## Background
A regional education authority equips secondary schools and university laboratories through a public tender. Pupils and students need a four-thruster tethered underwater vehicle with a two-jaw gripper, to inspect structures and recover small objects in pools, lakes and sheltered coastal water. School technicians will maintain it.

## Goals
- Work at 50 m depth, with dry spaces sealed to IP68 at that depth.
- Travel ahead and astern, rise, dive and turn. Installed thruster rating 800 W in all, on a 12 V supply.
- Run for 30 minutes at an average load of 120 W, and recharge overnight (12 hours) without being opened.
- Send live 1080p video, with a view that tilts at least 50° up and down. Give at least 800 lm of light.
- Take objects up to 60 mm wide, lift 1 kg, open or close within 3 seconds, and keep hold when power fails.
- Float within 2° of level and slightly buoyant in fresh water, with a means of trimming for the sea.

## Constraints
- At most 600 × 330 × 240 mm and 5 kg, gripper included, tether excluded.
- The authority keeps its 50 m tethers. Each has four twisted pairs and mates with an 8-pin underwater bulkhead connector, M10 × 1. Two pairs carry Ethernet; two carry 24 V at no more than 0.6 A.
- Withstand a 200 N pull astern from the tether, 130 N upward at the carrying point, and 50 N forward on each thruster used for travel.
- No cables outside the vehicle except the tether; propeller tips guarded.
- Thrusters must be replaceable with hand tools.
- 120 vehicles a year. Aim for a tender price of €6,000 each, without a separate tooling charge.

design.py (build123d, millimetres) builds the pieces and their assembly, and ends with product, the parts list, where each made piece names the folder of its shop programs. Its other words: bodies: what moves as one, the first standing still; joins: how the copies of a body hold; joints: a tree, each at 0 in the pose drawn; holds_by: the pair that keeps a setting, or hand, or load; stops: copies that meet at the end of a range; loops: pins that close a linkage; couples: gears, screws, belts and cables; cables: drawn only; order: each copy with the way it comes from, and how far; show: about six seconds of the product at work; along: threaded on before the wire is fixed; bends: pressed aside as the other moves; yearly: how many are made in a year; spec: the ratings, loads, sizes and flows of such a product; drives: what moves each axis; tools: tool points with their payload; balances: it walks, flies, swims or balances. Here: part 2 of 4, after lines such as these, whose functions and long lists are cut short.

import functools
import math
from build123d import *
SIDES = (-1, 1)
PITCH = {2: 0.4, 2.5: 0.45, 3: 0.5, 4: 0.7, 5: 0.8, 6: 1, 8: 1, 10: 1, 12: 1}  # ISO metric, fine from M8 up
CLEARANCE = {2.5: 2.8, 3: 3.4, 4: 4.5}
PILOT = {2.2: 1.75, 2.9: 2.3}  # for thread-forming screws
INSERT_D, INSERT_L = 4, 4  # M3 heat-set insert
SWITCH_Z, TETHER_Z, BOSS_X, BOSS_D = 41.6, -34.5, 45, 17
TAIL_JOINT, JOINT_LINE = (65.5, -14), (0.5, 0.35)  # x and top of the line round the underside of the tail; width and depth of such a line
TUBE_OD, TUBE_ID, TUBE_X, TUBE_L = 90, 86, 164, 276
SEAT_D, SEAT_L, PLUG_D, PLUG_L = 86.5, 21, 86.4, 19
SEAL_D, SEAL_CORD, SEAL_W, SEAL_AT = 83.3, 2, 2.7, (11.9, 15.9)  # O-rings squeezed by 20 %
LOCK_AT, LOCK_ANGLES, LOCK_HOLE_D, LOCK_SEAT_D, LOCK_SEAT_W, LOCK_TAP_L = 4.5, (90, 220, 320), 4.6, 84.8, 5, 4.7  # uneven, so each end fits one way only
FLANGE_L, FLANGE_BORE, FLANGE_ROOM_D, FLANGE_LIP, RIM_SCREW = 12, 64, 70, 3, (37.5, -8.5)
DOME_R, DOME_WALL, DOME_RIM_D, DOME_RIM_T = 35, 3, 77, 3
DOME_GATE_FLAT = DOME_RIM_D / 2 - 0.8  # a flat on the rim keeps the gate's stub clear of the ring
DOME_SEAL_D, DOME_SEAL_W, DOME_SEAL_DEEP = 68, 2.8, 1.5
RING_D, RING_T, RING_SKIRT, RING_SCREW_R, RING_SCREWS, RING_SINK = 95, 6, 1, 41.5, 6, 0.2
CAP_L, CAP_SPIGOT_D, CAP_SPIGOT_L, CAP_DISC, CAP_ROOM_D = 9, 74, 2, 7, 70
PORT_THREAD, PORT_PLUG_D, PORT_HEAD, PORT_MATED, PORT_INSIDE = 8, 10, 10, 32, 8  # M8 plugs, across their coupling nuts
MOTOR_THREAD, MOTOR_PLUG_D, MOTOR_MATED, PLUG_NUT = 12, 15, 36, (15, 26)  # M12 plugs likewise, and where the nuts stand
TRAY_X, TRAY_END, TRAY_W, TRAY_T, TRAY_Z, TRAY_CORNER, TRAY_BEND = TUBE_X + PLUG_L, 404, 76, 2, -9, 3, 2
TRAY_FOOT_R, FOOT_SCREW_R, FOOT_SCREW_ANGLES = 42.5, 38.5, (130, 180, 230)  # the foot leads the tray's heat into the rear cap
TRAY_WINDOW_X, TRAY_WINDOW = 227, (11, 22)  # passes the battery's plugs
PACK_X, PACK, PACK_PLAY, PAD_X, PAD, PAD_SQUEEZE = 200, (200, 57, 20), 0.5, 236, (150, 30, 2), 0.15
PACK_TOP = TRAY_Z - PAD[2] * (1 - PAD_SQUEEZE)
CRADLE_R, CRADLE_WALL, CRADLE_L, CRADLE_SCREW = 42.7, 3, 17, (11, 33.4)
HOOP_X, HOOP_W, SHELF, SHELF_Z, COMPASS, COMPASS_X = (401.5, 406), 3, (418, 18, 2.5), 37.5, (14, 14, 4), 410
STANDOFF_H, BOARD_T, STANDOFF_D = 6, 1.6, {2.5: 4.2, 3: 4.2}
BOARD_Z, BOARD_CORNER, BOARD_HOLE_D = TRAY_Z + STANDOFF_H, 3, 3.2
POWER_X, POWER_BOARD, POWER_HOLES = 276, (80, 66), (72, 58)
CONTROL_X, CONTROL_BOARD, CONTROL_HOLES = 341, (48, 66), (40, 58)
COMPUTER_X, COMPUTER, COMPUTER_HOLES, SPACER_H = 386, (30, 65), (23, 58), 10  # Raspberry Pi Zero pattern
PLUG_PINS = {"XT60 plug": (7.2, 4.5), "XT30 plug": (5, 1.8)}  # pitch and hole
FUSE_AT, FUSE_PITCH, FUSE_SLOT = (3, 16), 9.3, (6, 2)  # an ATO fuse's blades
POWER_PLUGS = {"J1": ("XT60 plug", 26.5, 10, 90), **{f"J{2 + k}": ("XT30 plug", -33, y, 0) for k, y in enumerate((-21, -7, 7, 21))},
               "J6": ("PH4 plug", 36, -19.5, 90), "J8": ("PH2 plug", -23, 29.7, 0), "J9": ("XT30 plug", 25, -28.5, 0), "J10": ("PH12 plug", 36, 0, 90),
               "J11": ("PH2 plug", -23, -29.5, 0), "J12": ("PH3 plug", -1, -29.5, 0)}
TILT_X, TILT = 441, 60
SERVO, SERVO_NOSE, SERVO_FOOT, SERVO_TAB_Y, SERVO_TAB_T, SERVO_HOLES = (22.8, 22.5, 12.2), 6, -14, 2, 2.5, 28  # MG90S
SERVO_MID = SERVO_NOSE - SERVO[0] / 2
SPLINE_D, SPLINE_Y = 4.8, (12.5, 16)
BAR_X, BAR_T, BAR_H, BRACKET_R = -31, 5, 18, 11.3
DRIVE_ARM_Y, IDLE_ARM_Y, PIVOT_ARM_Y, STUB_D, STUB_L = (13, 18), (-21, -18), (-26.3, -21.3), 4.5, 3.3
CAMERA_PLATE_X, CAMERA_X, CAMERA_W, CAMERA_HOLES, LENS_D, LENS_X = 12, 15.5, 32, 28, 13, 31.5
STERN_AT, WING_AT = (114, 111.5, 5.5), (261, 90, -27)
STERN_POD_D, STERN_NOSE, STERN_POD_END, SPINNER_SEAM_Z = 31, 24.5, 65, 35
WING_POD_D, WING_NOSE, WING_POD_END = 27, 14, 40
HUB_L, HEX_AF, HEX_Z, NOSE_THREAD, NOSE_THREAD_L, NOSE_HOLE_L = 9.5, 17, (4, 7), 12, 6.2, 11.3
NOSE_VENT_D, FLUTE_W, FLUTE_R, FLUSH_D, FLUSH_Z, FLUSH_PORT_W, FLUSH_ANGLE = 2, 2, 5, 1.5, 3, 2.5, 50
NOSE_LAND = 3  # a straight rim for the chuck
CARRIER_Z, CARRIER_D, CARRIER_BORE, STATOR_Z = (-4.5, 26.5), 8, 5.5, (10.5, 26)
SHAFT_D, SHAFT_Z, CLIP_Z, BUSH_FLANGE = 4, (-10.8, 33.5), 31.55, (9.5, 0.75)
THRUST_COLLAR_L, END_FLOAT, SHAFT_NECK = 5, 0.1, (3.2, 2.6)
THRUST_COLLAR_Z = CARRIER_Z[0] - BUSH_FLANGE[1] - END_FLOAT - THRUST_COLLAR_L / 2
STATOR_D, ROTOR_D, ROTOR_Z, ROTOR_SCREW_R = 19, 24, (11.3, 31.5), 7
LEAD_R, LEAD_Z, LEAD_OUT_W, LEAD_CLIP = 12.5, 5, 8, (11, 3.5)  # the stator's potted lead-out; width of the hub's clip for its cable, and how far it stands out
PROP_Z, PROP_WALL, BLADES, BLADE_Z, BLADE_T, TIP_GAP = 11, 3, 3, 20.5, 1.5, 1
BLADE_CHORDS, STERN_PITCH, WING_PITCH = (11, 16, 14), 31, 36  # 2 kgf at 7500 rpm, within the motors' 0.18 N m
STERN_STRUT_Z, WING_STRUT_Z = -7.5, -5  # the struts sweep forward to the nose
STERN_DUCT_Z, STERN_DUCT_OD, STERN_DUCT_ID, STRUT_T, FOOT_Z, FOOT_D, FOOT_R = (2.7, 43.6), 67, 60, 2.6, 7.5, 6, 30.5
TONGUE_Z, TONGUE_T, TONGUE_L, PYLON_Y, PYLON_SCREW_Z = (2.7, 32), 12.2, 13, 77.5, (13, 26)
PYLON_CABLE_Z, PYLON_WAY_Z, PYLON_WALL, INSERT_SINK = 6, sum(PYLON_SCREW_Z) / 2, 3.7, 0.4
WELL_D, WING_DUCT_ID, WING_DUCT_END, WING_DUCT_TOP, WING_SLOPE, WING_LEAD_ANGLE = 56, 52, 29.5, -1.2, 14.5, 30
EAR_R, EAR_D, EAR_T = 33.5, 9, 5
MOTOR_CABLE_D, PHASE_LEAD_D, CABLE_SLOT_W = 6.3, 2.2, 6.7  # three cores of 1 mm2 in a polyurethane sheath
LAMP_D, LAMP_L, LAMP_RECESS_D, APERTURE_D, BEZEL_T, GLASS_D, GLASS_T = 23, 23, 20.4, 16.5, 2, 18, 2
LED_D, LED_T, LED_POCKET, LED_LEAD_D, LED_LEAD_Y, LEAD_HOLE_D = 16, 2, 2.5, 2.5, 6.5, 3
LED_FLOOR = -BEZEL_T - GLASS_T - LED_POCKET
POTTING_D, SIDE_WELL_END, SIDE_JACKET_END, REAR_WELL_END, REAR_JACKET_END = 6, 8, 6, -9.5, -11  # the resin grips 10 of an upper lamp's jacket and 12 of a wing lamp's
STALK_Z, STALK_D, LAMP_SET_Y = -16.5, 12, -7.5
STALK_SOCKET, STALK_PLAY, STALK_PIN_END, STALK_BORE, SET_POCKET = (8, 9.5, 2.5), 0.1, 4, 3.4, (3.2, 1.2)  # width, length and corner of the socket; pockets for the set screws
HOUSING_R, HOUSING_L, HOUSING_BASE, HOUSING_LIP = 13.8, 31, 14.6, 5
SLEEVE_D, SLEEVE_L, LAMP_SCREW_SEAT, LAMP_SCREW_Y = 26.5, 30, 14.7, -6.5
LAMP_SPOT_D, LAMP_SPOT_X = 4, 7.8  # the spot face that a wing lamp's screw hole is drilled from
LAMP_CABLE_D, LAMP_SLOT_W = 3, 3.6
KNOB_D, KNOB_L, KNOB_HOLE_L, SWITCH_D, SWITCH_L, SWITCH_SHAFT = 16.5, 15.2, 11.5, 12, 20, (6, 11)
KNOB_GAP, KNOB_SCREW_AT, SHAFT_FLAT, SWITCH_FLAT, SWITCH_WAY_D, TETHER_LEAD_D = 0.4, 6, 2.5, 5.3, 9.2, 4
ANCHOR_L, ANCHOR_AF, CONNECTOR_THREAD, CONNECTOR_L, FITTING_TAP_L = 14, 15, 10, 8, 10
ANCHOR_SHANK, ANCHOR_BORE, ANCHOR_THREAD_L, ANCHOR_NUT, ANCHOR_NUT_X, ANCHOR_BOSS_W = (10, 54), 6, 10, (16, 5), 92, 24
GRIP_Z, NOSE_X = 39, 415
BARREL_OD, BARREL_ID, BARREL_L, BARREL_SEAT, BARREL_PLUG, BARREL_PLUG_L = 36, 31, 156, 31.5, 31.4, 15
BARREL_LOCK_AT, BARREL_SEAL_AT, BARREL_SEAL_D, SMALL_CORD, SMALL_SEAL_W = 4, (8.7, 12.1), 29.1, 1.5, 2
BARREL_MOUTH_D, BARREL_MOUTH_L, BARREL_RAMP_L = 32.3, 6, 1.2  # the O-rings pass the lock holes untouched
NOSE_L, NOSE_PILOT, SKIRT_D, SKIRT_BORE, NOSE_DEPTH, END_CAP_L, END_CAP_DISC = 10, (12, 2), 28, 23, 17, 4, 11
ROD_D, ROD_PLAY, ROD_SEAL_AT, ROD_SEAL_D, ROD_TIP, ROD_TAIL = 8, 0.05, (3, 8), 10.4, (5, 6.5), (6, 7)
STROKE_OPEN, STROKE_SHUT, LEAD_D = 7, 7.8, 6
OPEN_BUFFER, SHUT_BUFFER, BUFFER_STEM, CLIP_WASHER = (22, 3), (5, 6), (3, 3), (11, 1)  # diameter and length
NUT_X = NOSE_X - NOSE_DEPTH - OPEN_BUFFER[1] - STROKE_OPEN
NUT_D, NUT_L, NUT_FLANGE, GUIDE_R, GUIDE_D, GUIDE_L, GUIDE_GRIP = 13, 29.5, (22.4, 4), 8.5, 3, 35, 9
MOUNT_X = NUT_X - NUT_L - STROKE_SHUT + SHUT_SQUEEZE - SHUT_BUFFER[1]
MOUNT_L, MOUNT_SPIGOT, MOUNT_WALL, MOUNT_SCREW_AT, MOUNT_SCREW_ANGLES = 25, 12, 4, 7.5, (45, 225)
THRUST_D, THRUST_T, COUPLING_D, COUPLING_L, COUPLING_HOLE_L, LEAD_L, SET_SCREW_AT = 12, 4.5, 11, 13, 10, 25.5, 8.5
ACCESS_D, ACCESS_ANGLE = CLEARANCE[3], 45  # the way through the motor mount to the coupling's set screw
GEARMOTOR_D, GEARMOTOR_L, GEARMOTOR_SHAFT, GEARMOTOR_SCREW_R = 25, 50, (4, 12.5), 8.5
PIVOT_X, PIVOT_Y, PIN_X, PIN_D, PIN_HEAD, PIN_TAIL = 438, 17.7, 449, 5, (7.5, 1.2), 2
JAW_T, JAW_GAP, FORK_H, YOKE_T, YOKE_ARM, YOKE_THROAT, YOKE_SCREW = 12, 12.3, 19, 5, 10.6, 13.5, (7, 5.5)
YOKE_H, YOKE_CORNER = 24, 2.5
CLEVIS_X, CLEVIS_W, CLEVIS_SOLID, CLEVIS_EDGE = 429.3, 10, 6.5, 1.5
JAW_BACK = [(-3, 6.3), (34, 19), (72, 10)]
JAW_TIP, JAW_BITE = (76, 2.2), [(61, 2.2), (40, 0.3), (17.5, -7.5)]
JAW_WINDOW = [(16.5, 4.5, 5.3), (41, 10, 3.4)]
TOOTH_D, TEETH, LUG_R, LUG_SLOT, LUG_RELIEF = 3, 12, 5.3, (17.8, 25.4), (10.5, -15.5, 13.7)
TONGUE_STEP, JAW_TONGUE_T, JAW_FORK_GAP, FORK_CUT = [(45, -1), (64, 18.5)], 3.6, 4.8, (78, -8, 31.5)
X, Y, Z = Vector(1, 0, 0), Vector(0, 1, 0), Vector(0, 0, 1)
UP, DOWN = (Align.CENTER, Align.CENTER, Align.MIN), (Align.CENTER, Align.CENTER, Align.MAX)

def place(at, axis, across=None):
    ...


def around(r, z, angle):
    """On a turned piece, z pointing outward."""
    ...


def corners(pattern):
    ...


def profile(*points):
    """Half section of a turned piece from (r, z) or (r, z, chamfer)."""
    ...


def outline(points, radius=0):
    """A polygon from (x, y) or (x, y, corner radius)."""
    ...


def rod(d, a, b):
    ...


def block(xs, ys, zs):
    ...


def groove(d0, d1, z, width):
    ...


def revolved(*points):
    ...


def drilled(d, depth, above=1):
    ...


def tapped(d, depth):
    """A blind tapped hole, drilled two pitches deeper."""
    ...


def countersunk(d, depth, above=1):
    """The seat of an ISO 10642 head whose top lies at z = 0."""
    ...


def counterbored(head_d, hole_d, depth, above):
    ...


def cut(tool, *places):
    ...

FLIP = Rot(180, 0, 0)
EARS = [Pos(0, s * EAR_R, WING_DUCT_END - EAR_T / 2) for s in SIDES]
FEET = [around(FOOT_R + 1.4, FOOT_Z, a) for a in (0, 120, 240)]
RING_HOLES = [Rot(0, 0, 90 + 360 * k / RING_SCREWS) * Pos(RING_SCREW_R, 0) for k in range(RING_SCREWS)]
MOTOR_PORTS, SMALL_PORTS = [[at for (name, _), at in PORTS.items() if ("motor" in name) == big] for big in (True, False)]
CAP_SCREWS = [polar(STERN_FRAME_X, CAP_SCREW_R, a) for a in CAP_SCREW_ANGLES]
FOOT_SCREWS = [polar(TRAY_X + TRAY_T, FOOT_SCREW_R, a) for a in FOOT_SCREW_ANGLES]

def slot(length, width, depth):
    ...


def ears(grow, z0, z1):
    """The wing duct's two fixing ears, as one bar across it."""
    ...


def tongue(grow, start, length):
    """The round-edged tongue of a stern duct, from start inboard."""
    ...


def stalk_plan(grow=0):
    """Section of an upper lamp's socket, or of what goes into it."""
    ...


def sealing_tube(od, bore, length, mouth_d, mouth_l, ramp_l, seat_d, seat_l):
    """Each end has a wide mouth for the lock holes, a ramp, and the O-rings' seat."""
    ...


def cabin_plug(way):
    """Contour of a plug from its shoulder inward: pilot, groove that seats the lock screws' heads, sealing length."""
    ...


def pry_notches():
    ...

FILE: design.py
def make_front_flange():
    with BuildPart() as flange:
        revolve(profile((FLANGE_ROOM_D / 2, -PLUG_L, 0.5), *cabin_plug(-1)[::-1], (TUBE_OD / 2, FLANGE_L, 0.3), (FLANGE_BORE / 2, FLANGE_L, 0.3),
                        (FLANGE_BORE / 2, FLANGE_L - FLANGE_LIP), (FLANGE_ROOM_D / 2, FLANGE_L - FLANGE_LIP - 3)), Axis.Z)
        cut([groove(SEAL_D, TUBE_OD, -z, SEAL_W) for z in SEAL_AT])
        cut(groove(DOME_SEAL_D, DOME_SEAL_D + 2 * DOME_SEAL_W, FLANGE_L, 2 * DOME_SEAL_DEEP))
        cut(tapped(3, 7.5), *[at * Pos(0, 0, FLANGE_L) for at in RING_HOLES])
        cut(tapped(3, 6), *[Pos(s * RIM_SCREW[0], RIM_SCREW[1], -PLUG_L) * FLIP for s in SIDES])
        cut(tapped(2.5, LOCK_TAP_L), *[around(LOCK_SEAT_D / 2, -LOCK_AT, a) for a in LOCK_ANGLES])
        cut(pry_notches())
    return flange.part


def make_rear_cap():
    face = -CAP_L - CAP_SPIGOT_L
    with BuildPart() as cap:
        revolve(profile((0, face), (CAP_SPIGOT_D / 2, face, 0.5), (CAP_SPIGOT_D / 2, -CAP_L), (TUBE_OD / 2, -CAP_L, 0.5), *cabin_plug(1),
                        (CAP_ROOM_D / 2, PLUG_L, 0.5), (CAP_ROOM_D / 2, face + CAP_DISC), (0, face + CAP_DISC)), Axis.Z)
        cut([groove(SEAL_D, TUBE_OD, z, SEAL_W) for z in SEAL_AT])
        for d, ports in ((MOTOR_THREAD, MOTOR_PORTS), (PORT_THREAD, SMALL_PORTS)):
            with Locations([(at.Y, at.Z) for at in ports]):
                Hole(d / 2)
        cut(tapped(3, 6), *[Pos(at.Y, at.Z, -CAP_L) * FLIP for at in CAP_SCREWS])
        cut(tapped(3, 7), *[Pos(at.Y, at.Z, PLUG_L) for at in FOOT_SCREWS])
        cut(tapped(2.5, LOCK_TAP_L), *[around(LOCK_SEAT_D / 2, LOCK_AT, a) for a in LOCK_ANGLES])
        cut(pry_notches())
    return cap.part


def make_dome():
    inner = DOME_R - DOME_WALL
    with BuildPart() as dome:
        with BuildSketch(Plane.XZ) as section:
            with BuildLine():
                Polyline((inner, DOME_RIM_T), (inner + 0.1, 0), (DOME_RIM_D / 2, 0), (DOME_RIM_D / 2 - 0.1, DOME_RIM_T), (DOME_R, DOME_RIM_T))
                CenterArc((0, DOME_RIM_T), DOME_R, 0, 90)
                CenterArc((0, DOME_RIM_T), inner, 0, 90)
                Line((0, DOME_RIM_T + inner), (0, DOME_RIM_T + DOME_R))
            make_face()
            fillet(section.vertices().sort_by_distance((DOME_R, DOME_RIM_T, 0))[0], 0.8)
        revolve(axis=Axis.Z)
        split(bisect_by=Plane((DOME_GATE_FLAT, 0, 0), z_dir=(DOME_RIM_T, 0, 0.1)), keep=Keep.BOTTOM)  # with the rim's draft
    return dome.part


def make_dome_ring():
    with BuildPart() as ring:
        revolve(profile((RING_D / 2, -RING_SKIRT), (RING_D / 2, RING_T, 1.2), (DOME_R + 0.2, RING_T, 0.5), (DOME_R + 0.2, DOME_RIM_T, 0.6), (DOME_RIM_D / 2 + 0.15, DOME_RIM_T),
                        (DOME_RIM_D / 2 + 0.15, 0, 0.3), (TUBE_OD / 2 + 0.05, 0), (TUBE_OD / 2 + 0.05, -RING_SKIRT, 0.3)), Axis.Z)
        cut(countersunk(3, 7, 0.3), *[at * Pos(0, 0, RING_T - RING_SINK) for at in RING_HOLES])
    return ring.part


def tray_holes():
    """Clinch standoffs, as (x, y, thread)."""
    return [(x0 + x, y, d) for x0, pattern, d in ((POWER_X, POWER_HOLES, 3), (CONTROL_X, CONTROL_HOLES, 3), (COMPUTER_X, COMPUTER_HOLES, 2.5)) for x, y in corners(pattern)]


TRAY_SCREWS = [(x, s * CRADLE_SCREW[1]) for x in (PACK_X - CRADLE_WALL + CRADLE_SCREW[0], PACK_X + PACK[0] + CRADLE_WALL - CRADLE_SCREW[0]) for s in SIDES]


def make_tray():
    flat_x, foot_z, across = TRAY_X + TRAY_T + TRAY_BEND, TRAY_Z - TRAY_BEND, (-TRAY_W / 2, TRAY_W / 2)
    with BuildPart() as tray:
        with BuildSketch(Plane.XY.offset(TRAY_Z)):
            add(outline([(flat_x, across[0], 0), (TRAY_END, across[0]), (TRAY_END, across[1]), (flat_x, across[1], 0)], TRAY_CORNER))
            for x, y, d in tray_holes():
                with Locations((x, y)):
                    Circle(STANDOFF_D[d] / 2, mode=Mode.SUBTRACT)
            with Locations(TRAY_SCREWS):
                Circle(3.2 / 2, mode=Mode.SUBTRACT)
            with Locations((TRAY_WINDOW_X, 0)):
                RectangleRounded(*TRAY_WINDOW, TRAY_CORNER, mode=Mode.SUBTRACT)
        extrude(amount=TRAY_T)
        with BuildSketch(Plane.XZ):  # the bend
            with Locations((flat_x, foot_z)):
                Circle(TRAY_BEND + TRAY_T)
                Circle(TRAY_BEND, mode=Mode.SUBTRACT)
                Rectangle(10, 10, align=(Align.MAX, Align.MIN), mode=Mode.INTERSECT)
        extrude(amount=TRAY_W / 2, both=True)
        add(rod(2 * TRAY_FOOT_R, (TRAY_X, 0, 0), (TRAY_X + TRAY_T, 0, 0)) & block((TRAY_X, flat_x), across, (-50, foot_z)))
        cut([rod(CLEARANCE[3], at, at - X * TRAY_T) for at in FOOT_SCREWS])
    return tray.part


def cradle():
    """Takes one end of the battery; x runs from its end wall over the pack."""
    with BuildPart() as body:
        add(rod(2 * CRADLE_R, (0, 0, 0), (CRADLE_L, 0, 0)) & block((0, CRADLE_L), (-50, 50), (-50, TRAY_Z)))
        chamfer(body.edges().filter_by(GeomType.CIRCLE), 0.6)
        with BuildSketch(Plane.YZ.offset(CRADLE_WALL - PACK_PLAY)):
            with Locations((0, PACK_TOP - PACK[2])):
                RectangleRounded(PACK[1] + 2 * PACK_PLAY, 2 * PACK[2], 5, align=(Align.CENTER, Align.MIN))
        extrude(amount=CRADLE_L, mode=Mode.SUBTRACT)
        cut(rod(60, (CRADLE_WALL, 0, 0), (CRADLE_L, 0, 0)).moved(Pos(0, 0, -8)) & block((0, CRADLE_L), (-16, 16), (-50, PACK_TOP - PACK[2] - 3)))
        cut([rod(PILOT[2.9], (CRADLE_SCREW[0], s * CRADLE_SCREW[1], TRAY_Z), (CRADLE_SCREW[0], s * CRADLE_SCREW[1], TRAY_Z - 9)) for s in SIDES])
    return body.part


def make_front_cradle():
    """Its hoop centres the sled in the tube, and carries the compass far from the battery."""
    x0, x1, reach = [PACK_X + PACK[0] + CRADLE_WALL - x for x in (*HOOP_X, SHELF[0])]
    with BuildPart() as body:
        add(cradle())
        add(place((0, 0, 0), X) * revolved((CRADLE_R - HOOP_W, x0), (CRADLE_R, x0, 0.6), (CRADLE_R, x1, 0.6), (CRADLE_R - HOOP_W, x1)))
        add(block((x0, reach), (-SHELF[1] / 2, SHELF[1] / 2), (SHELF_Z, SHELF_Z + SHELF[2])))
    return body.part


def make_rear_cradle():
    return cradle()


def board(size, holes, hole_d):
    with BuildPart() as plate:
        with BuildSketch():
            RectangleRounded(*size, BOARD_CORNER)
            with Locations(corners(holes)):
                Circle(hole_d / 2, mode=Mode.SUBTRACT)
        extrude(amount=BOARD_T)
    return plate.part


def make_power_board():
    with BuildPart() as card:
        add(board(POWER_BOARD, POWER_HOLES, BOARD_HOLE_D))
        for kind, x, y, turn in POWER_PLUGS.values():
            if kind in PLUG_PINS:
                with Locations(Pos(x, y) * Rot(0, 0, turn)), GridLocations(PLUG_PINS[kind][0], 0, 2, 1):
                    Hole(PLUG_PINS[kind][1] / 2)
        with BuildSketch():
            with Locations(FUSE_AT), GridLocations(FUSE_PITCH, 0, 2, 1):
                SlotOverall(*FUSE_SLOT)
        extrude(amount=BOARD_T, mode=Mode.SUBTRACT)
    return card.part


def make_control_board():
    return board(CONTROL_BOARD, CONTROL_HOLES, BOARD_HOLE_D)


def make_camera_bracket():
    rim = TUBE_X + TUBE_L - PLUG_L - TILT_X
    with BuildPart() as bracket:
        add(block((BAR_X, BAR_X + BAR_T), (-RIM_SCREW[0], RIM_SCREW[0]), (RIM_SCREW[1] - 4, BAR_H / 2)))
        add([rod(8, (BAR_X, s * RIM_SCREW[0], RIM_SCREW[1]), (rim, s * RIM_SCREW[0], RIM_SCREW[1])) for s in SIDES])
        add([block((BAR_X, 0), (SERVO_TAB_Y - 6, SERVO_TAB_Y), (-BAR_H / 2, BAR_H / 2)), rod(2 * BRACKET_R, (0, SERVO_TAB_Y - 6, 0), (0, SERVO_TAB_Y, 0))])
        add([block((BAR_X, 0), PIVOT_ARM_Y, (-5, 5)), rod(10, (0, PIVOT_ARM_Y[0], 0), (0, PIVOT_ARM_Y[1], 0))])
        cut(block((SERVO_NOSE - SERVO[0] - 0.2, SERVO_NOSE + 0.2), (-10, 10), (-SERVO[2] / 2 - 0.2, SERVO[2] / 2 + 0.2)))
        cut([rod(PILOT[2.2], (SERVO_MID + s * SERVO_HOLES / 2, -10, 0), (SERVO_MID + s * SERVO_HOLES / 2, 10, 0)) for s in SIDES])
        cut(rod(STUB_D + 0.4, (0, PIVOT_ARM_Y[0], 0), (0, PIVOT_ARM_Y[1], 0)))
        cut([rod(CLEARANCE[3], (BAR_X, s * RIM_SCREW[0], RIM_SCREW[1]), (rim, s * RIM_SCREW[0], RIM_SCREW[1])) for s in SIDES])
    return bracket.part


def spline_shaft(grow):
    with BuildPart() as shaft:
        with BuildSketch(Plane.XZ.offset(-SPLINE_Y[0])):
            RegularPolygon(SPLINE_D / 2 + grow, 6)
        extrude(amount=SPLINE_Y[0] - SPLINE_Y[1])
    return shaft.part


def make_camera_cradle():
    with BuildPart() as holder:
        add(block((CAMERA_PLATE_X, CAMERA_PLATE_X + 2), (IDLE_ARM_Y[0], DRIVE_ARM_Y[1]), (-CAMERA_W / 2, CAMERA_W / 2)))
        for ys in (DRIVE_ARM_Y, IDLE_ARM_Y):
            add([block((0, CAMERA_PLATE_X + 1), ys, (-5, 5)), rod(10, (0, ys[0], 0), (0, ys[1], 0))])
        add([rod(5, (CAMERA_X - 6.5, y, z), (CAMERA_X, y, z)) for y, z in corners((CAMERA_HOLES, CAMERA_HOLES))])
        cut([rod(PILOT[2.2], (CAMERA_X - 7, y, z), (CAMERA_X, y, z)) for y, z in corners((CAMERA_HOLES, CAMERA_HOLES))])
        cut(block((CAMERA_PLATE_X - 1, CAMERA_X), (-10, 10), (-10, CAMERA_W / 2 + 1)))
        cut(spline_shaft(0.05))
        cut(rod(2.3, (0, DRIVE_ARM_Y[0], 0), (0, DRIVE_ARM_Y[1], 0)))
        add(place((0, IDLE_ARM_Y[0], 0), -Y) * dowel(STUB_D, STUB_L + 1).moved(Pos(0, 0, -1)))
    return holder.part


# ---------------------------------------------------------------- thrusters

def ogive(d, z0, z1, crown):
    """A pod's end from diameter d at z0 to its tip at z1, as two tangent arcs: flank and crown."""
    r, length, way = d / 2, abs(z1 - z0), math.copysign(1, z1 - z0)
    flank = (r * r + (length - crown) ** 2 - crown ** 2) / (2 * (r - crown))
    turn = math.atan2(length - crown, flank - r)
    at = lambda radius, cr, cz, a: (cr + radius * math.cos(a), z0 + way * (cz + radius * math.sin(a)))
    with BuildPart() as cone:
        with BuildSketch(Plane.XZ):
            with BuildLine():
                ThreePointArc(*[at(flank, r - flank, 0, a) for a in (0, turn / 2, turn)])
                ThreePointArc(at(flank, r - flank, 0, turn), at(crown, 0, length - crown, (turn + math.pi / 2) / 2), (0, z1))
                Polyline((0, z1), (0, z0), (r, z0))
            make_face()
        revolve(axis=Axis.Z)
    return cone.part


def cap_end(d, z0, z1):
    """A shallow pod's end: a spherical cap."""
    r = d / 2
    with BuildPart() as cone:
        with BuildSketch(Plane.XZ):
            with BuildLine():
                TangentArc((0, z1), (r, z0), tangent=(1, 0))
                Polyline((0, z1), (0, z0), (r, z0))
            make_face()
        revolve(axis=Axis.Z)
    return cone.part


def nose(d, tip):
    with BuildPart() as cone:
        add([rod(d, (0, 0, 0), (0, 0, -NOSE_LAND)), tip])
        core = (NOSE_THREAD - PITCH[NOSE_THREAD]) / 2
        cut(revolved((0, 1), (NOSE_THREAD / 2, 1), (NOSE_THREAD / 2, -NOSE_THREAD_L), (core, -NOSE_THREAD_L), (core, -NOSE_HOLE_L), (0, -NOSE_HOLE_L)))
        Hole(NOSE_VENT_D / 2)
    return cone.part


def make_stern_nose():
    return nose(STERN_POD_D, ogive(STERN_POD_D, -NOSE_LAND, -STERN_NOSE, 5))


def make_wing_nose():
    return nose(WING_POD_D, cap_end(WING_POD_D, -NOSE_LAND, -WING_NOSE))


def lead_out(grow, top):
    """The block of resin in which a stator's windings meet its cable, round below."""
    ends, half = (-HEX_AF / 2 - 0.1 + 4 * grow, -LEAD_R - grow), LEAD_OUT_W / 2 + grow
    return rod(2 * half, *[(x, 0, LEAD_Z) for x in ends]) + block(ends, (-half, half), (LEAD_Z, top))


def spider(pod_d, reach, count, root_z, foot_z, hex_turn, lead_angles):
    """Hub and struts that carry the motor, with a hexagon pocket for its carrier, flushing ports, and a clip whose lips close over its cable."""
    leads_at, clip_end = [Rot(0, 0, a) for a in lead_angles], -pod_d / 2 - LEAD_CLIP[1]
    with BuildPart() as frame:
        Cylinder(pod_d / 2, HUB_L, align=UP)
        add([at * block((-HEX_AF / 2, clip_end), (-LEAD_CLIP[0] / 2, LEAD_CLIP[0] / 2), (0.3, HUB_L)) for at in leads_at])
        with BuildPart(mode=Mode.PRIVATE) as strut:
            extrude(Plane.XZ * outline([(pod_d / 2 - 2, 0.3), (pod_d / 2 + 0.3, 0.3), (pod_d / 2 + 0.3, root_z), (pod_d / 2 + 2, root_z), (reach - 1, foot_z - 2.5), (reach - 1, foot_z + 2.5), (pod_d / 2 - 2, HUB_L - 0.6)]), STRUT_T / 2, both=True)
            fillet([e for e in strut.edges() if abs((e @ 0).X - (e @ 1).X) > 4], 1)
            add(rod(FOOT_D, (reach - 6, 0, foot_z), (reach, 0, foot_z)))
        with PolarLocations(0, count):
            add(strut.part)
        cut(rod(NOSE_THREAD + 0.2, (0, 0, -1), (0, 0, HUB_L)))
        with BuildSketch(Plane.XY.offset(HEX_Z[0])):
            RegularPolygon(HEX_AF / 2 + 0.15, 6, major_radius=False, rotation=hex_turn)
        extrude(amount=HUB_L, mode=Mode.SUBTRACT)
        cut(lead_out(0.15, HUB_L + 1), *leads_at)
        throat = 0.4 * MOTOR_CABLE_D
        cut(rod(MOTOR_CABLE_D + 0.1, (-HEX_AF / 2, 0, LEAD_Z), (clip_end - 1, 0, LEAD_Z)) + block((-HEX_AF / 2, clip_end - 1), (-throat, throat), (LEAD_Z, HUB_L + 1)), *leads_at)
        cut(place((0, 0, 0), X, Z) * slot(2 * FLUSH_Z, FLUSH_PORT_W, pod_d / 2 + 1), *[Rot(0, 0, s * FLUSH_ANGLE) for s in SIDES])
    return frame.part


def make_stern_spider():
    with BuildPart() as frame:
        add(spider(STERN_POD_D, FOOT_R, len(FEET), STERN_STRUT_Z, FOOT_Z, 30, [0]))
        # the clip reaches on to the duct's bore, and covers the cable as it shifts to the pylon's height
        start, end, throat = 0.5 - STERN_POD_D / 2 - LEAD_CLIP[1], 0.8 - STERN_DUCT_ID / 2, 0.4 * MOTOR_CABLE_D
        add(block((end, start), (-LEAD_CLIP[0] / 2, LEAD_CLIP[0] / 2), (0.3, HUB_L)))
        cut(slot(MOTOR_CABLE_D + 0.1 + PYLON_CABLE_Z - LEAD_Z, MOTOR_CABLE_D + 0.1, 12), place((start + 0.5, 0, (LEAD_Z + PYLON_CABLE_Z) / 2), -X, Z))
        cut(block((end - 1, start + 0.5), (-throat, throat), (LEAD_Z, HUB_L + 1)))
        cut(rod(PILOT[2.2], (0, 0, 0), (0, 0, -7.2)), *FEET)
    return frame.part

def make_stern_duct():
    (z0, z1), out, bore, inboard = STERN_DUCT_Z, STERN_DUCT_OD / 2, STERN_DUCT_ID / 2, PYLON_Y - STERN_AT[1]
    with BuildPart() as duct:
        with BuildSketch(Plane.XZ) as wall:
            with BuildLine():
                ThreePointArc((out - 0.4, z0), (out, z0 + 12), (out - 1.7, z1))
                Polyline((out - 1.7, z1), (bore, z1), (bore, z0), (out - 0.4, z0))
            make_face()
            fillet(wall.vertices().group_by(Axis.Y)[0], 1.2)
            fillet(wall.vertices().group_by(Axis.Y)[-1], 0.7)
        revolve(axis=Axis.Z)
        add(block((inboard, -bore - 1), (-7, 7), (z0 + 0.8, TONGUE_Z[1] + 0.8)))
        with BuildPart(mode=Mode.PRIVATE) as tenon:
            add(tongue(0, inboard + 1, TONGUE_L + 1))
            chamfer(tenon.faces().sort_by(Axis.X)[0].edges(), 0.6)
        add(tenon.part)
        cut(place((-bore + 2, 0, 0), -X, Z) * slot(2 * PYLON_CABLE_Z + CABLE_SLOT_W, CABLE_SLOT_W, 30))  # open to the front, to take the motor's cable
        cut([rod(INSERT_D, (inboard - TONGUE_L / 2, -TONGUE_T, z), (inboard - TONGUE_L / 2, TONGUE_T, z)) for z in PYLON_SCREW_Z])
        seat = slot(24, FOOT_D + 0.3, 3).moved(Pos(-12 + (FOOT_D + 0.3) / 2, 0, -4.4))
        cut(seat, *FEET)
        cut(counterbored(4.5, 2.5, 3, 4), *FEET)
    return duct.part


def make_wing_duct():
    with BuildPart() as duct:
        revolve(profile((WING_DUCT_ID / 2, -15), (WELL_D / 2 - 0.15, -15), (WELL_D / 2 - 0.15, WING_DUCT_END), (WING_DUCT_ID / 2, WING_DUCT_END, 0.6)), Axis.Z)
        split(bisect_by=Plane((0, 0, WING_DUCT_TOP), z_dir=(-math.sin(math.radians(WING_SLOPE)), 0, math.cos(math.radians(WING_SLOPE)))))
        add(ears(0, WING_DUCT_END - EAR_T, WING_DUCT_END) - rod(WING_DUCT_ID + 2, (0, 0, 0), (0, 0, 50)))
        add(spider(WING_POD_D, WING_DUCT_ID / 2 + 1, 4, WING_STRUT_Z, FOOT_Z + 2, 0, [s * WING_LEAD_ANGLE for s in SIDES]))
        cut(place((-WING_DUCT_ID / 2 + 1, 0, LEAD_Z - 10), -X, Z) * slot(20 + CABLE_SLOT_W, CABLE_SLOT_W, 5), *[Rot(0, 0, s * WING_LEAD_ANGLE) for s in SIDES])  # takes the motor's cable from above
        cut(counterbored(5.9, 3.2, EAR_T, EAR_T), *EARS)
    return duct.part


def make_wing_cable_cover():
    """Lies over a wing motor's cable from hub to duct; its key is pressed into the duct's cable slot from above."""
    start, end, throat = -WING_POD_D / 2 - LEAD_CLIP[1] - 0.1, 0.7 - WING_DUCT_ID / 2, 0.4 * MOTOR_CABLE_D
    with BuildPart() as cover:
        add(block((end, start), (-5, 5), (-3, HUB_L)))
        add(block((0.4 - WELL_D / 2, end + 2), (-CABLE_SLOT_W / 2, CABLE_SLOT_W / 2), (-5, 1.5)))
        cut(rod(MOTOR_CABLE_D + 0.1, (end - 1, 0, LEAD_Z), (start + 1, 0, LEAD_Z)) + block((end - 1, start + 1), (-throat, throat), (LEAD_Z, HUB_L + 1)))
    return cover.part


def propeller(pod_d, duct_id, spinner, pitch, hand, seam_z=None):
    root, tip = pod_d / 2 - 1, duct_id / 2 - TIP_GAP
    with BuildPart() as blade:
        for share, chord in zip((0, 0.45, 1), BLADE_CHORDS):
            r = root + (tip - root) * share
            with BuildSketch(Plane.YZ.offset(r)):
                with Locations((0, BLADE_Z)):
                    SlotOverall(chord, BLADE_T + 0.7 * (1 - share), rotation=hand * math.degrees(math.atan2(pitch, 2 * math.pi * r)))
        loft()
        Cylinder(tip - 0.02, 60, align=UP, mode=Mode.INTERSECT)
    with BuildPart() as screw:
        add([rod(pod_d, (0, 0, PROP_Z), (0, 0, spinner.bounding_box().min.Z + 0.001)), spinner])
        add([Rot(0, 0, 60 + 360 * k / BLADES) * blade.part for k in range(BLADES)])
        if seam_z:
            cut(groove(pod_d - 2 * JOINT_LINE[1], pod_d + 1, seam_z, JOINT_LINE[0]))
        bore = ROTOR_D / 2 + 0.15
        cut(revolved((0, PROP_Z), (bore + 0.3, PROP_Z), (bore, PROP_Z + 0.6), (bore, ROTOR_Z[1]), (4, ROTOR_Z[1]), (4, SHAFT_Z[1] + 0.5), (0, SHAFT_Z[1] + 0.5)))
        cut(counterbored(5, CLEARANCE[2.5], PROP_WALL + 1, 40), *[Pos(0, s * ROTOR_SCREW_R, ROTOR_Z[1] + PROP_WALL) for s in SIDES])
    return screw.part


def stern_propeller(hand):
    return propeller(STERN_POD_D, STERN_DUCT_ID, ogive(STERN_POD_D, STERN_POD_END - STERN_NOSE, STERN_POD_END, 4), STERN_PITCH, hand, SPINNER_SEAM_Z)


def wing_propeller(hand):
    return propeller(WING_POD_D, WING_DUCT_ID, cap_end(WING_POD_D, ROTOR_Z[1] + 0.5, WING_POD_END), WING_PITCH, hand)


def make_right_stern_propeller():
    return stern_propeller(1)


def make_left_stern_propeller():
    return stern_propeller(-1)


def make_right_wing_propeller():
    return wing_propeller(1)


def make_left_wing_propeller():
    return wing_propeller(-1)


def make_motor_carrier():
    (z0, z1), thread, (seat, back) = CARRIER_Z, NOSE_THREAD / 2, HEX_Z
    with BuildPart() as carrier:
        with BuildSketch(Plane.XY.offset(seat)):
            RegularPolygon(HEX_AF / 2, 6, major_radius=False, rotation=30)
        extrude(amount=back - seat)
        revolve(profile((0, z0), (thread, z0, 0.6), (thread, back), (5, back), (5, STATOR_Z[0]), (CARRIER_D / 2 - 0.02, STATOR_Z[0]), (CARRIER_D / 2 - 0.02, z1, 0.3), (0, z1)), Axis.Z)
        cut(groove(NOSE_THREAD - 1.6, NOSE_THREAD + 1, seat - 1, 2))
        Hole(CARRIER_BORE / 2)
        with BuildSketch(Plane.XY.offset(z0)):
            with Locations([(s * (FLUTE_R + 1), 0) for s in SIDES]):
                SlotCenterToCenter(2, FLUTE_W)
        extrude(amount=seat - z0, mode=Mode.SUBTRACT)
        cut(rod(FLUSH_D, (-thread, 0, FLUSH_Z), (thread, 0, FLUSH_Z)))
    return carrier.part


def make_motor_shaft():
    with BuildPart() as shaft:
        revolve(profile((0, SHAFT_Z[0]), (SHAFT_D / 2, SHAFT_Z[0], 0.3), (SHAFT_D / 2, SHAFT_Z[1], 0.3), (0, SHAFT_Z[1])), Axis.Z)
        cut(groove(3.2, SHAFT_D + 1, CLIP_Z + 0.3, 0.65))  # DIN 6799 3.2
        cut(groove(SHAFT_NECK[0], SHAFT_D + 1, THRUST_COLLAR_Z, SHAFT_NECK[1]))  # takes the collar's set screw
    return shaft.part


def make_thrust_collar():
    """Runs on the bush's flange when the propeller pulls away from its motor."""
    half, out = THRUST_COLLAR_L / 2, BUSH_FLANGE[0] / 2
    with BuildPart() as collar:
        revolve(profile((SHAFT_D / 2 + 0.01, -half), (out, -half), (out, half, 0.3), (SHAFT_D / 2 + 0.01, half)), Axis.Z)
        cut(rod(2.5, (0, 0, 0), (out + 1, 0, 0)))
    return collar.part


def make_stator():
    with BuildPart() as stator:
        revolve(profile((CARRIER_D / 2, STATOR_Z[0]), (STATOR_D / 2, STATOR_Z[0], 0.3), (STATOR_D / 2, STATOR_Z[1], 1), (CARRIER_D / 2, STATOR_Z[1])), Axis.Z)
        with PolarLocations(STATOR_D / 2, 9):
            with Locations((0, 0, sum(STATOR_Z) / 2 + 0.5)):
                Box(2, 1.2, 12, mode=Mode.SUBTRACT)
        add(lead_out(0, LEAD_Z + LEAD_OUT_W / 2))
        add(block((-5.5, -STATOR_D / 2 + 0.5), (-2.5, 2.5), (HEX_Z[1] + 0.3, STATOR_Z[0] + 0.5)))  # the windings' ends, potted, inside the rotor's rim
    return stator.part


def make_rotor():
    gap, plate, boss = STATOR_D / 2 + 0.35, ROTOR_Z[1] - 3.5, CARRIER_Z[1] + BUSH_FLANGE[1] + 0.1
    with BuildPart() as rotor:
        revolve(profile((gap, ROTOR_Z[0]), (ROTOR_D / 2, ROTOR_Z[0]), (ROTOR_D / 2, ROTOR_Z[1], 0.5), (SHAFT_D / 2 - 0.015, ROTOR_Z[1]), (SHAFT_D / 2 - 0.015, boss), (4, boss), (4, plate), (gap, plate)), Axis.Z)
        with PolarLocations(gap, 12):
            with Locations((0, 0, ROTOR_Z[0])):
                Box(2, 0.8, 15, align=UP, mode=Mode.SUBTRACT)  # gaps between the twelve magnets
        cut([rod(2.5, (0, s * ROTOR_SCREW_R, plate - 1), (0, s * ROTOR_SCREW_R, ROTOR_Z[1])) for s in SIDES])
    return rotor.part


def make_bush():
    bore, out = SHAFT_D / 2 + 0.025, CARRIER_BORE / 2 + 0.02
    return revolved((bore, -6), (out, -6, 0.3), (out, 0), (BUSH_FLANGE[0] / 2, 0), (BUSH_FLANGE[0] / 2, BUSH_FLANGE[1]), (bore, BUSH_FLANGE[1]))


# ---------------------------------------------------------------- lamps and tail fittings

def side_well():
    """An upper lamp's cable is potted across the body, in line with the stalk's bore; its cores go forward to the LED."""
    well = place((0, -STALK_PIN_END, STALK_Z), -Y) * drilled(POTTING_D, STALK_PIN_END + SIDE_WELL_END, 0)
    return well + rod(LEAD_HOLE_D, (0, LED_LEAD_Y, LED_FLOOR), (0, LED_LEAD_Y, STALK_Z))


def rear_well():
    """A wing lamp's cable is potted along the body, and leaves it straight aft."""
    well = place((0, LED_LEAD_Y, -LAMP_L), -Z) * drilled(POTTING_D, LAMP_L + REAR_WELL_END, 0)
    return well + rod(LEAD_HOLE_D, (0, LED_LEAD_Y, LED_FLOOR), (0, LED_LEAD_Y, REAR_WELL_END))


def lamp_slot(inboard, front, back):
    """Behind a wing lamp, where its cable turns inboard."""
    return block((-LAMP_SLOT_W / 2, LAMP_SLOT_W / 2), (LED_LEAD_Y + LAMP_SLOT_W / 2, inboard), (front, back))


def stalk_socket(grow=0):
    with BuildPart() as socket:
        extrude(place((0, -STALK_PIN_END, STALK_Z), -Y, X) * stalk_plan(grow), LAMP_D, dir=-Y)
    return socket.part


def make_lamp_potting():
    return side_well() - make_led() - rod(LAMP_CABLE_D, (0, SIDE_JACKET_END, STALK_Z), (0, -LAMP_D, STALK_Z))


def make_wing_lamp_potting():
    return rear_well() - make_led() - rod(LAMP_CABLE_D, (0, LED_LEAD_Y, REAR_JACKET_END), (0, LED_LEAD_Y, -SLEEVE_L))


def lamp_body(ways, screw_y):
    seat = -BEZEL_T - GLASS_T
    with BuildPart() as body:
        revolve(profile((0, -LAMP_L), (LAMP_D / 2, -LAMP_L, 0.5), (LAMP_D / 2, 0), (LAMP_RECESS_D / 2, 0, 0.3), (LAMP_RECESS_D / 2, seat), (LED_D / 2 + 0.2, seat),
                        (LED_D / 2 + 0.2, LED_FLOOR), (0, LED_FLOOR)), Axis.Z)
        cut(ways)
        cut(rod(3, (-LAMP_D, screw_y, STALK_Z), (LAMP_D, screw_y, STALK_Z)))
    return body.part


def make_lamp_body():
    return lamp_body([side_well(), stalk_socket()], LAMP_SET_Y)


def make_wing_lamp_body():
    return lamp_body([rear_well(), rod(LAMP_SPOT_D, *[(x, LAMP_SCREW_Y, STALK_Z) for x in (LAMP_SPOT_X, LAMP_D)])], LAMP_SCREW_Y)


def make_lamp_bezel():
    return revolved((APERTURE_D / 2, -BEZEL_T), (LAMP_RECESS_D / 2 - 0.02, -BEZEL_T, 0.3), (LAMP_RECESS_D / 2 - 0.02, 0), (APERTURE_D / 2, 0, 0.4))


def make_led():
    return rod(LED_D, (0, 0, LED_FLOOR), (0, 0, LED_FLOOR + LED_T)) + rod(LED_LEAD_D, (0, LED_LEAD_Y, LED_FLOOR + 1), (0, LED_LEAD_Y, REAR_JACKET_END))


def make_lamp_housing():
    corner, flank = 5, 4
    with BuildPart() as housing:
        with BuildSketch(Plane.XY.offset(-HOUSING_L)) as section:
            with BuildLine():
                crown = CenterArc((0, 0), HOUSING_R, flank, 180 - 2 * flank)
                feet = [crown @ k + (crown % k) * (2 * k - 1) * ((crown @ k).Y + HOUSING_BASE) / math.cos(math.radians(flank)) for k in (0, 1)]
                Polyline(crown @ 0, feet[0], feet[1], crown @ 1)
            make_face()
            fillet(section.vertices().group_by(Axis.Y)[0], corner + 3.5)
        extrude(amount=HOUSING_L + HOUSING_LIP)
        fillet(housing.faces().sort_by(Axis.Z)[0].edges(), corner + 1)
        with BuildSketch(Plane.YZ):  # the lip that shades the dome
            Polygon((20, 0), (0, 0), (-HOUSING_BASE + 3, HOUSING_LIP), (-HOUSING_BASE + 3, 10), (20, 10), align=None)
        extrude(amount=25, both=True, mode=Mode.SUBTRACT)
        with BuildSketch(Plane.XZ):  # the front narrows to the lens
            Polygon((25, -9), (HOUSING_R + 1.5, -9), (HOUSING_R - 0.4, 0), (HOUSING_R - 3.5, HOUSING_LIP + 1), (25, HOUSING_LIP + 1), align=None)
            mirror(about=Plane.YZ)
        extrude(amount=25, both=True, mode=Mode.SUBTRACT)
        cut(revolved((0, -LAMP_L), (LAMP_D / 2 + 0.1, -LAMP_L), (LAMP_D / 2 + 0.1, 0.5), (LAMP_D / 2 + 0.7, HOUSING_LIP + 1), (0, HOUSING_LIP + 1)))
        cut(stalk_socket(0.05))
        skin = extrude(offset(section.sketch, -JOINT_LINE[1], mode=Mode.PRIVATE), HOUSING_L, mode=Mode.PRIVATE)
        cut([block((-25, 25), (LAMP_SET_Y - 2, 4), (z - JOINT_LINE[0] / 2, z + JOINT_LINE[0] / 2)) - skin for z in (STALK_Z - 4, STALK_Z + 4)])  # lines beside the set screws
        cut(rod(3.4, (-25, LAMP_SET_Y, STALK_Z), (25, LAMP_SET_Y, STALK_Z)))
    return housing.part


def lamp_sleeve(side):
    with BuildPart() as cup:
        revolve(profile((0, -SLEEVE_L), (SLEEVE_D / 2, -SLEEVE_L, 0.6), (SLEEVE_D / 2, 0, 0.5), (LAMP_D / 2 + 0.1, 0), (LAMP_D / 2 + 0.1, -LAMP_L), (0, -LAMP_L)), Axis.Z)
        cut(lamp_slot(-2, -LAMP_L + 1, -SLEEVE_L - 1))
        cut(rod(CLEARANCE[3], (0, LAMP_SCREW_Y, STALK_Z), (side * 20, LAMP_SCREW_Y, STALK_Z)))
    return cup.part


def make_right_lamp_sleeve():
    return lamp_sleeve(-1)


def make_left_lamp_sleeve():
    return lamp_sleeve(1)


def make_knob():
    with BuildPart() as knob:
        revolve(profile((0, 0), (KNOB_D / 2, 0, 0.3), (KNOB_D / 2, KNOB_L, 0.8), (0, KNOB_L)), Axis.Z)
        cut(drilled(SWITCH_SHAFT[0], KNOB_HOLE_L), FLIP)
        cut(rod(3, (0, 0, KNOB_SCREW_AT), (0, KNOB_D, KNOB_SCREW_AT)))
    return knob.part


def anchor_bore(top):
    core, floor = (CONNECTOR_THREAD - PITCH[CONNECTOR_THREAD]) / 2, ANCHOR_L - FITTING_TAP_L
    return [(CONNECTOR_THREAD / 2, top), (CONNECTOR_THREAD / 2, floor), (core, floor), (core, floor - 2), (ANCHOR_BORE / 2, floor - 2), (ANCHOR_BORE / 2, -ANCHOR_SHANK[1])]


def make_tether_anchor():
    """Its shank runs through the tail's boss into a nut, which takes the tether's pull."""
    shank = ANCHOR_SHANK[0] / 2
    with BuildPart() as anchor:
        revolve(profile((shank, -ANCHOR_SHANK[1], 0.6), (shank, 0), (BOSS_D / 2, 0), (BOSS_D / 2, ANCHOR_L, 0.5), *anchor_bore(ANCHOR_L)), Axis.Z)
        cut([block((-BOSS_D, BOSS_D), (s * ANCHOR_AF / 2, s * BOSS_D), (ANCHOR_L / 2, ANCHOR_L)) for s in SIDES])  # for a spanner
    return anchor.part


def make_tether_potting():
    """Fills the anchor round the lead, from the connector's terminals to the end of the shank."""
    top, lead = ANCHOR_L - CONNECTOR_L, TETHER_LEAD_D / 2
    return revolved((lead, -ANCHOR_SHANK[1]), (lead, top), *anchor_bore(top))


def make_tether_connector():
    end = BOSS_X - ANCHOR_L
    body = revolved((0, -CONNECTOR_L), (CONNECTOR_THREAD / 2, -CONNECTOR_L), (CONNECTOR_THREAD / 2, 0), (7.5, 0), (6.6, end - 12.5), (7.5, end - 12.5), (7.5, end, 1.5), (3, end), (3, end - 4), (0, end - 4))
    return body - groove(CONNECTOR_THREAD, CONNECTOR_THREAD + 4, 0, 2.4)


# ---------------------------------------------------------------- gripper

def make_barrel():
    with BuildPart() as barrel:
        revolve(sealing_tube(BARREL_OD, BARREL_ID, BARREL_L, BARREL_MOUTH_D, BARREL_MOUTH_L, BARREL_RAMP_L, BARREL_SEAT, BARREL_PLUG_L + 1), Axis.Z)
        cut(countersunk(2.5, 4, 0.3), *[around(BARREL_OD / 2 - 0.1, z, a) for z in (BARREL_LOCK_AT, BARREL_L - BARREL_LOCK_AT) for a in (0, 180)])
    return barrel.part


BARREL_PILOT = BARREL_MOUTH_D - 0.1


def barrel_plug(z, way):
    """Contour of a plug from its shoulder at z to the start of its sealing length."""
    return [(r, z + way * along) for r, along in ((BARREL_OD / 2, 0), (BARREL_PILOT / 2, 0), (BARREL_PILOT / 2, BARREL_MOUTH_L - 0.3), (BARREL_PLUG / 2, BARREL_MOUTH_L + 0.4))]


SKIRT_END = MOUNT_X - MOUNT_SPIGOT - NOSE_X
YOKE_HOLES = [(s * YOKE_SCREW[0], -s * YOKE_SCREW[1]) for s in SIDES]


def make_gripper_head():
    plug_end = -NOSE_L - BARREL_PLUG_L
    with BuildPart() as head:
        revolve(profile((ROD_D / 2, NOSE_PILOT[1], 0.3), (NOSE_PILOT[0] / 2 - 0.025, NOSE_PILOT[1], 0.3), (NOSE_PILOT[0] / 2 - 0.025, 0), (BARREL_OD / 2, 0, 0.8), *barrel_plug(-NOSE_L, -1),
                        (BARREL_PLUG / 2, plug_end + 1), (SKIRT_D / 2, plug_end), (SKIRT_D / 2, SKIRT_END, 0.3), (SKIRT_BORE / 2, SKIRT_END, 0.3), (SKIRT_BORE / 2, -NOSE_DEPTH), (ROD_D / 2, -NOSE_DEPTH)), Axis.Z)
        cut([groove(BARREL_SEAL_D, BARREL_OD, -NOSE_L - z, SMALL_SEAL_W) for z in BARREL_SEAL_AT])
        cut([groove(ROD_D - 1, ROD_SEAL_D, -z, SMALL_SEAL_W) for z in ROD_SEAL_AT])
        cut(tapped(3, 7), *[Pos(y, z, 0) for y, z in YOKE_HOLES])
        cut(tapped(2.5, 5), *[around(BARREL_PILOT / 2, -NOSE_L - BARREL_LOCK_AT, a) for a in (0, 180)])
        cut(countersunk(2.5, 3, 0.3), *[around(SKIRT_D / 2 - 0.1, MOUNT_X - NOSE_X - MOUNT_SCREW_AT, a) for a in MOUNT_SCREW_ANGLES])
    return head.part


def make_gripper_cap():
    with BuildPart() as cap:
        revolve(profile((PORT_THREAD / 2, -END_CAP_L), (BARREL_OD / 2, -END_CAP_L, 0.8), *barrel_plug(0, 1), (BARREL_PLUG / 2, BARREL_PLUG_L, 0.8),
                        (GEARMOTOR_D / 2, BARREL_PLUG_L), (GEARMOTOR_D / 2, END_CAP_DISC - END_CAP_L), (PORT_THREAD / 2, END_CAP_DISC - END_CAP_L)), Axis.Z)
        cut([groove(BARREL_SEAL_D, BARREL_OD, z, SMALL_SEAL_W) for z in BARREL_SEAL_AT])
        cut(tapped(2.5, 5), *[around(BARREL_PILOT / 2, BARREL_LOCK_AT, a) for a in (0, 180)])
    return cap.part


BUFFER_AT = [Rot(0, 0, a + 90) * Pos(GUIDE_R, 0) for a in MOUNT_SCREW_ANGLES]
COUPLING_Z = -MOUNT_WALL - THRUST_T
ACCESS_AT = around(SKIRT_D / 2, COUPLING_Z - SET_SCREW_AT, ACCESS_ANGLE)


def make_motor_mount():
    pocket = THRUST_D / 2 + 0.1
    with BuildPart() as mount:
        revolve(profile((LEAD_D / 2, 0), (SKIRT_BORE / 2 - 0.03, 0, 0.5), (SKIRT_BORE / 2 - 0.03, -MOUNT_SPIGOT), (SKIRT_D / 2, -MOUNT_SPIGOT), (SKIRT_D / 2, -MOUNT_L, 0.5),
                        (pocket, -MOUNT_L, 0.3), (pocket, -MOUNT_WALL), (LEAD_D / 2, -MOUNT_WALL)), Axis.Z)
        with Locations([(s * GEARMOTOR_SCREW_R, 0) for s in SIDES]):
            Hole(3.2 / 2)
        cut([rod(GUIDE_D - 0.03, (0, s * GUIDE_R, 1), (0, s * GUIDE_R, -MOUNT_L - 1)) for s in SIDES])
        cut(drilled(BUFFER_STEM[0], BUFFER_STEM[1] + 0.5), *BUFFER_AT)
        cut(rod(2.5, (0, 0, 0), (0, 0, -10)), *[around(SKIRT_D / 2, -MOUNT_SCREW_AT, a) for a in MOUNT_SCREW_ANGLES])
        cut(rod(ACCESS_D, (0, 0, 0), (0, 0, -SKIRT_D / 2)), ACCESS_AT)
    return mount.part


def make_lead_screw():  # M6 x 1
    back = COUPLING_Z - COUPLING_L
    with BuildPart() as screw:
        revolve(profile((0, LEAD_L), (LEAD_D / 2 - 0.02, LEAD_L, 0.6), (LEAD_D / 2 - 0.02, COUPLING_Z), (COUPLING_D / 2, COUPLING_Z), (COUPLING_D / 2, back, 0.4), (0, back)), Axis.Z)
        cut(groove(5, LEAD_D + 1, CLIP_WASHER[1] + 0.45, 0.75))  # DIN 6799 5
        cut(drilled(GEARMOTOR_SHAFT[0], COUPLING_HOLE_L), Pos(0, 0, back) * FLIP)
        cut(rod(3, (0, 0, COUPLING_Z - SET_SCREW_AT), (10, 0, COUPLING_Z - SET_SCREW_AT)))
    return screw.part


def make_drive_nut():
    with BuildPart() as nut:
        revolve(profile((LEAD_D / 2, 0), (NUT_D / 2, 0, 0.5), (NUT_D / 2, NUT_FLANGE[1] - NUT_L), (NUT_FLANGE[0] / 2, NUT_FLANGE[1] - NUT_L, 0.3), (NUT_FLANGE[0] / 2, -NUT_L), (LEAD_D / 2, -NUT_L)), Axis.Z)
        cut([rod(GUIDE_D + 0.2, (0, s * GUIDE_R, 0), (0, s * GUIDE_R, -NUT_L - 1)) for s in SIDES])
    return nut.part


ROD_L = CLEVIS_X - NUT_X


def make_rod():
    r, tip, tail = (ROD_D - ROD_PLAY) / 2, ROD_TIP[0] / 2, ROD_TAIL[0] / 2
    with BuildPart() as piston:
        revolve(profile((0, -ROD_TAIL[1]), (tail, -ROD_TAIL[1], 0.6), (tail, 0), (r, 0), (r, ROD_L, 0.5), (tip, ROD_L), (tip, ROD_L + ROD_TIP[1], 0.5), (0, ROD_L + ROD_TIP[1])), Axis.Z)
        cut([groove(ROD_TAIL[0] - 1.5, ROD_D, -0.75, 1.5), groove(ROD_TIP[0] - 1.2, ROD_D, ROD_L + 0.75, 1.5)])
    return piston.part


def yoke_plan():
    out, inner, reach = PIVOT_Y + YOKE_ARM / 2, PIVOT_Y - YOKE_ARM / 2, PIVOT_X - NOSE_X + YOKE_ARM / 2
    half = [(0, out, 1.5), (reach, out, YOKE_CORNER), (reach, inner, YOKE_CORNER), (YOKE_T, inner, 3.1)]
    return outline([(x, -y, r) for x, y, r in half] + half[::-1])


def make_yoke():
    with BuildPart() as yoke:
        extrude(yoke_plan(), YOKE_H / 2, both=True)
        cut([block((YOKE_T, 40), (-30, 30), (s * FORK_H / 2, s * YOKE_H)) for s in SIDES])
        cut(block((YOKE_THROAT, 40), (-30, 30), (-JAW_GAP / 2, JAW_GAP / 2)))
        with Locations([(PIVOT_X - NOSE_X, s * PIVOT_Y) for s in SIDES]):
            Hole(PIN_D / 2)
        cut(rod(NOSE_PILOT[0], (-1, 0, 0), (YOKE_T + 1, 0, 0)))
        cut(countersunk(3, YOKE_T + 1, 0.3), *[place((YOKE_T - 0.1, y, z), X) for y, z in YOKE_HOLES])
    return yoke.part


def clevis_plan():
    with BuildSketch() as plan:
        add(outline([(0, -CLEVIS_W / 2, 1.6), (PIN_X - CLEVIS_X, -CLEVIS_W / 2, 0), (PIN_X - CLEVIS_X, CLEVIS_W / 2, 0), (0, CLEVIS_W / 2, 1.6)]))
        with Locations((PIN_X - CLEVIS_X, 0)):
            Circle(CLEVIS_W / 2)
    return plan.sketch


def make_clevis():
    with BuildPart() as clevis:
        extrude(clevis_plan(), FORK_H / 2, both=True)
        fillet([e for face in clevis.faces().filter_by(Axis.Z) for e in face.edges()], CLEVIS_EDGE)
        cut(block((CLEVIS_SOLID, 40), (-10, 10), (-JAW_GAP / 2, JAW_GAP / 2)))
        with Locations((PIN_X - CLEVIS_X, 0)):
            Hole(PIN_D / 2)
        cut(rod(ROD_TIP[0], (-1, 0, 0), (CLEVIS_SOLID + 1, 0, 0)))
    return clevis.part


PIN_CLIP_Z = -FORK_H - 0.7


def make_jaw_pin():
    r, head = PIN_D / 2 - 0.015, PIN_HEAD[0] / 2
    with BuildPart() as pin:
        revolve(profile((0, -FORK_H - PIN_TAIL), (r, -FORK_H - PIN_TAIL, 0.4), (r, 0), (head, 0), (head, PIN_HEAD[1], 0.4), (0, PIN_HEAD[1])), Axis.Z)
        cut(groove(3.2, PIN_D + 1, PIN_CLIP_Z + 0.3, 0.65))  # DIN 6799 3.2
    return pin.part


def jaw_angle(stroke):
    """How far a jaw opens from its drawn pose when the rod moves forward by stroke."""
    return math.degrees(math.atan2(PIN_X - PIVOT_X + stroke, PIVOT_Y) - math.atan2(PIN_X - PIVOT_X, PIVOT_Y))


LUG_WAY = Vector(PIN_X - PIVOT_X, -PIVOT_Y).normalized()


def jaw_plan():
    """Outline of a jaw about its pivot, x forward and y outboard, without teeth."""
    across, end = Vector(-LUG_WAY.Y, LUG_WAY.X), LUG_WAY * LUG_SLOT[1]
    heel, throat = -across * 7, LUG_WAY * 16 + across * LUG_R
    with BuildSketch() as plan:
        with BuildLine():
            ThreePointArc(*JAW_BACK)
            Polyline(JAW_BACK[-1], JAW_TIP, JAW_BITE[0])
            ThreePointArc(*JAW_BITE)
            Polyline(JAW_BITE[-1], throat, end + across * LUG_R)
            ThreePointArc(end + across * LUG_R, end + LUG_WAY * LUG_R, end - across * LUG_R)
            Polyline(end - across * LUG_R, LUG_WAY * 15 - across * LUG_R, heel)
            ThreePointArc(heel, Vector(-7, 0.5), JAW_BACK[0])
        make_face()
        for corner, r in ((JAW_TIP, 1.5), (JAW_BACK[-1], 3), (throat, 3.2)):
            fillet(plan.vertices().sort_by_distance(Vector(corner))[0], r)
    return plan.sketch


def jaw_window():
    (x0, y0, r0), (x1, y1, r1) = JAW_WINDOW
    along = Vector(x1 - x0, y1 - y0)
    lean = math.degrees(math.acos((r0 - r1) / along.length))
    normals = [along.normalized().rotate(Axis.Z, s * lean) for s in SIDES]
    with BuildSketch() as window:
        for x, y, r in JAW_WINDOW:
            with Locations((x, y)):
                Circle(r)
        Polygon(Vector(x0, y0) + normals[0] * r0, Vector(x1, y1) + normals[0] * r1, Vector(x1, y1) + normals[1] * r1, Vector(x0, y0) + normals[1] * r0, align=None)
    return window.sketch


def jaw_teeth():
    """Centres of the gullets, which stand a little outside the biting edge."""
    bite = Edge.make_three_point_arc(*JAW_BITE)
    spots = [(k + 0.5) / TEETH for k in range(TEETH)]
    return [bite @ t + (bite % t).rotate(Axis.Z, 90) * 0.2 for t in spots]


def jaw():
    with BuildPart() as finger:
        with BuildSketch():
            add(jaw_plan())
            add(jaw_window(), mode=Mode.SUBTRACT)
            with Locations(jaw_teeth()):
                Circle(TOOTH_D / 2, mode=Mode.SUBTRACT)
            Circle(PIN_D / 2 + 0.015, mode=Mode.SUBTRACT)
            SlotCenterPoint(LUG_WAY * sum(LUG_SLOT) / 2, LUG_WAY * LUG_SLOT[1], PIN_D + 0.1, mode=Mode.SUBTRACT)
        extrude(amount=JAW_T / 2, both=True)
        cut(rod(2 * LUG_RELIEF[2], (*LUG_RELIEF[:2], -0.1), (*LUG_RELIEF[:2], JAW_T)))  # the two lugs lie one over the other
    return finger.part


def tongue_steps():
    (x0, y0), (x1, y1) = TONGUE_STEP
    return [(x0, y0), (x0, -8), (85, -8), (85, y1), (x1, y1)]


def make_tongue_jaw():
    with BuildPart() as finger:
        add(jaw())
        for s in SIDES:
            extrude(Pos(0, 0, s * JAW_TONGUE_T / 2) * outline(tongue_steps()), JAW_T, dir=Z * s, mode=Mode.SUBTRACT)
    return finger.part
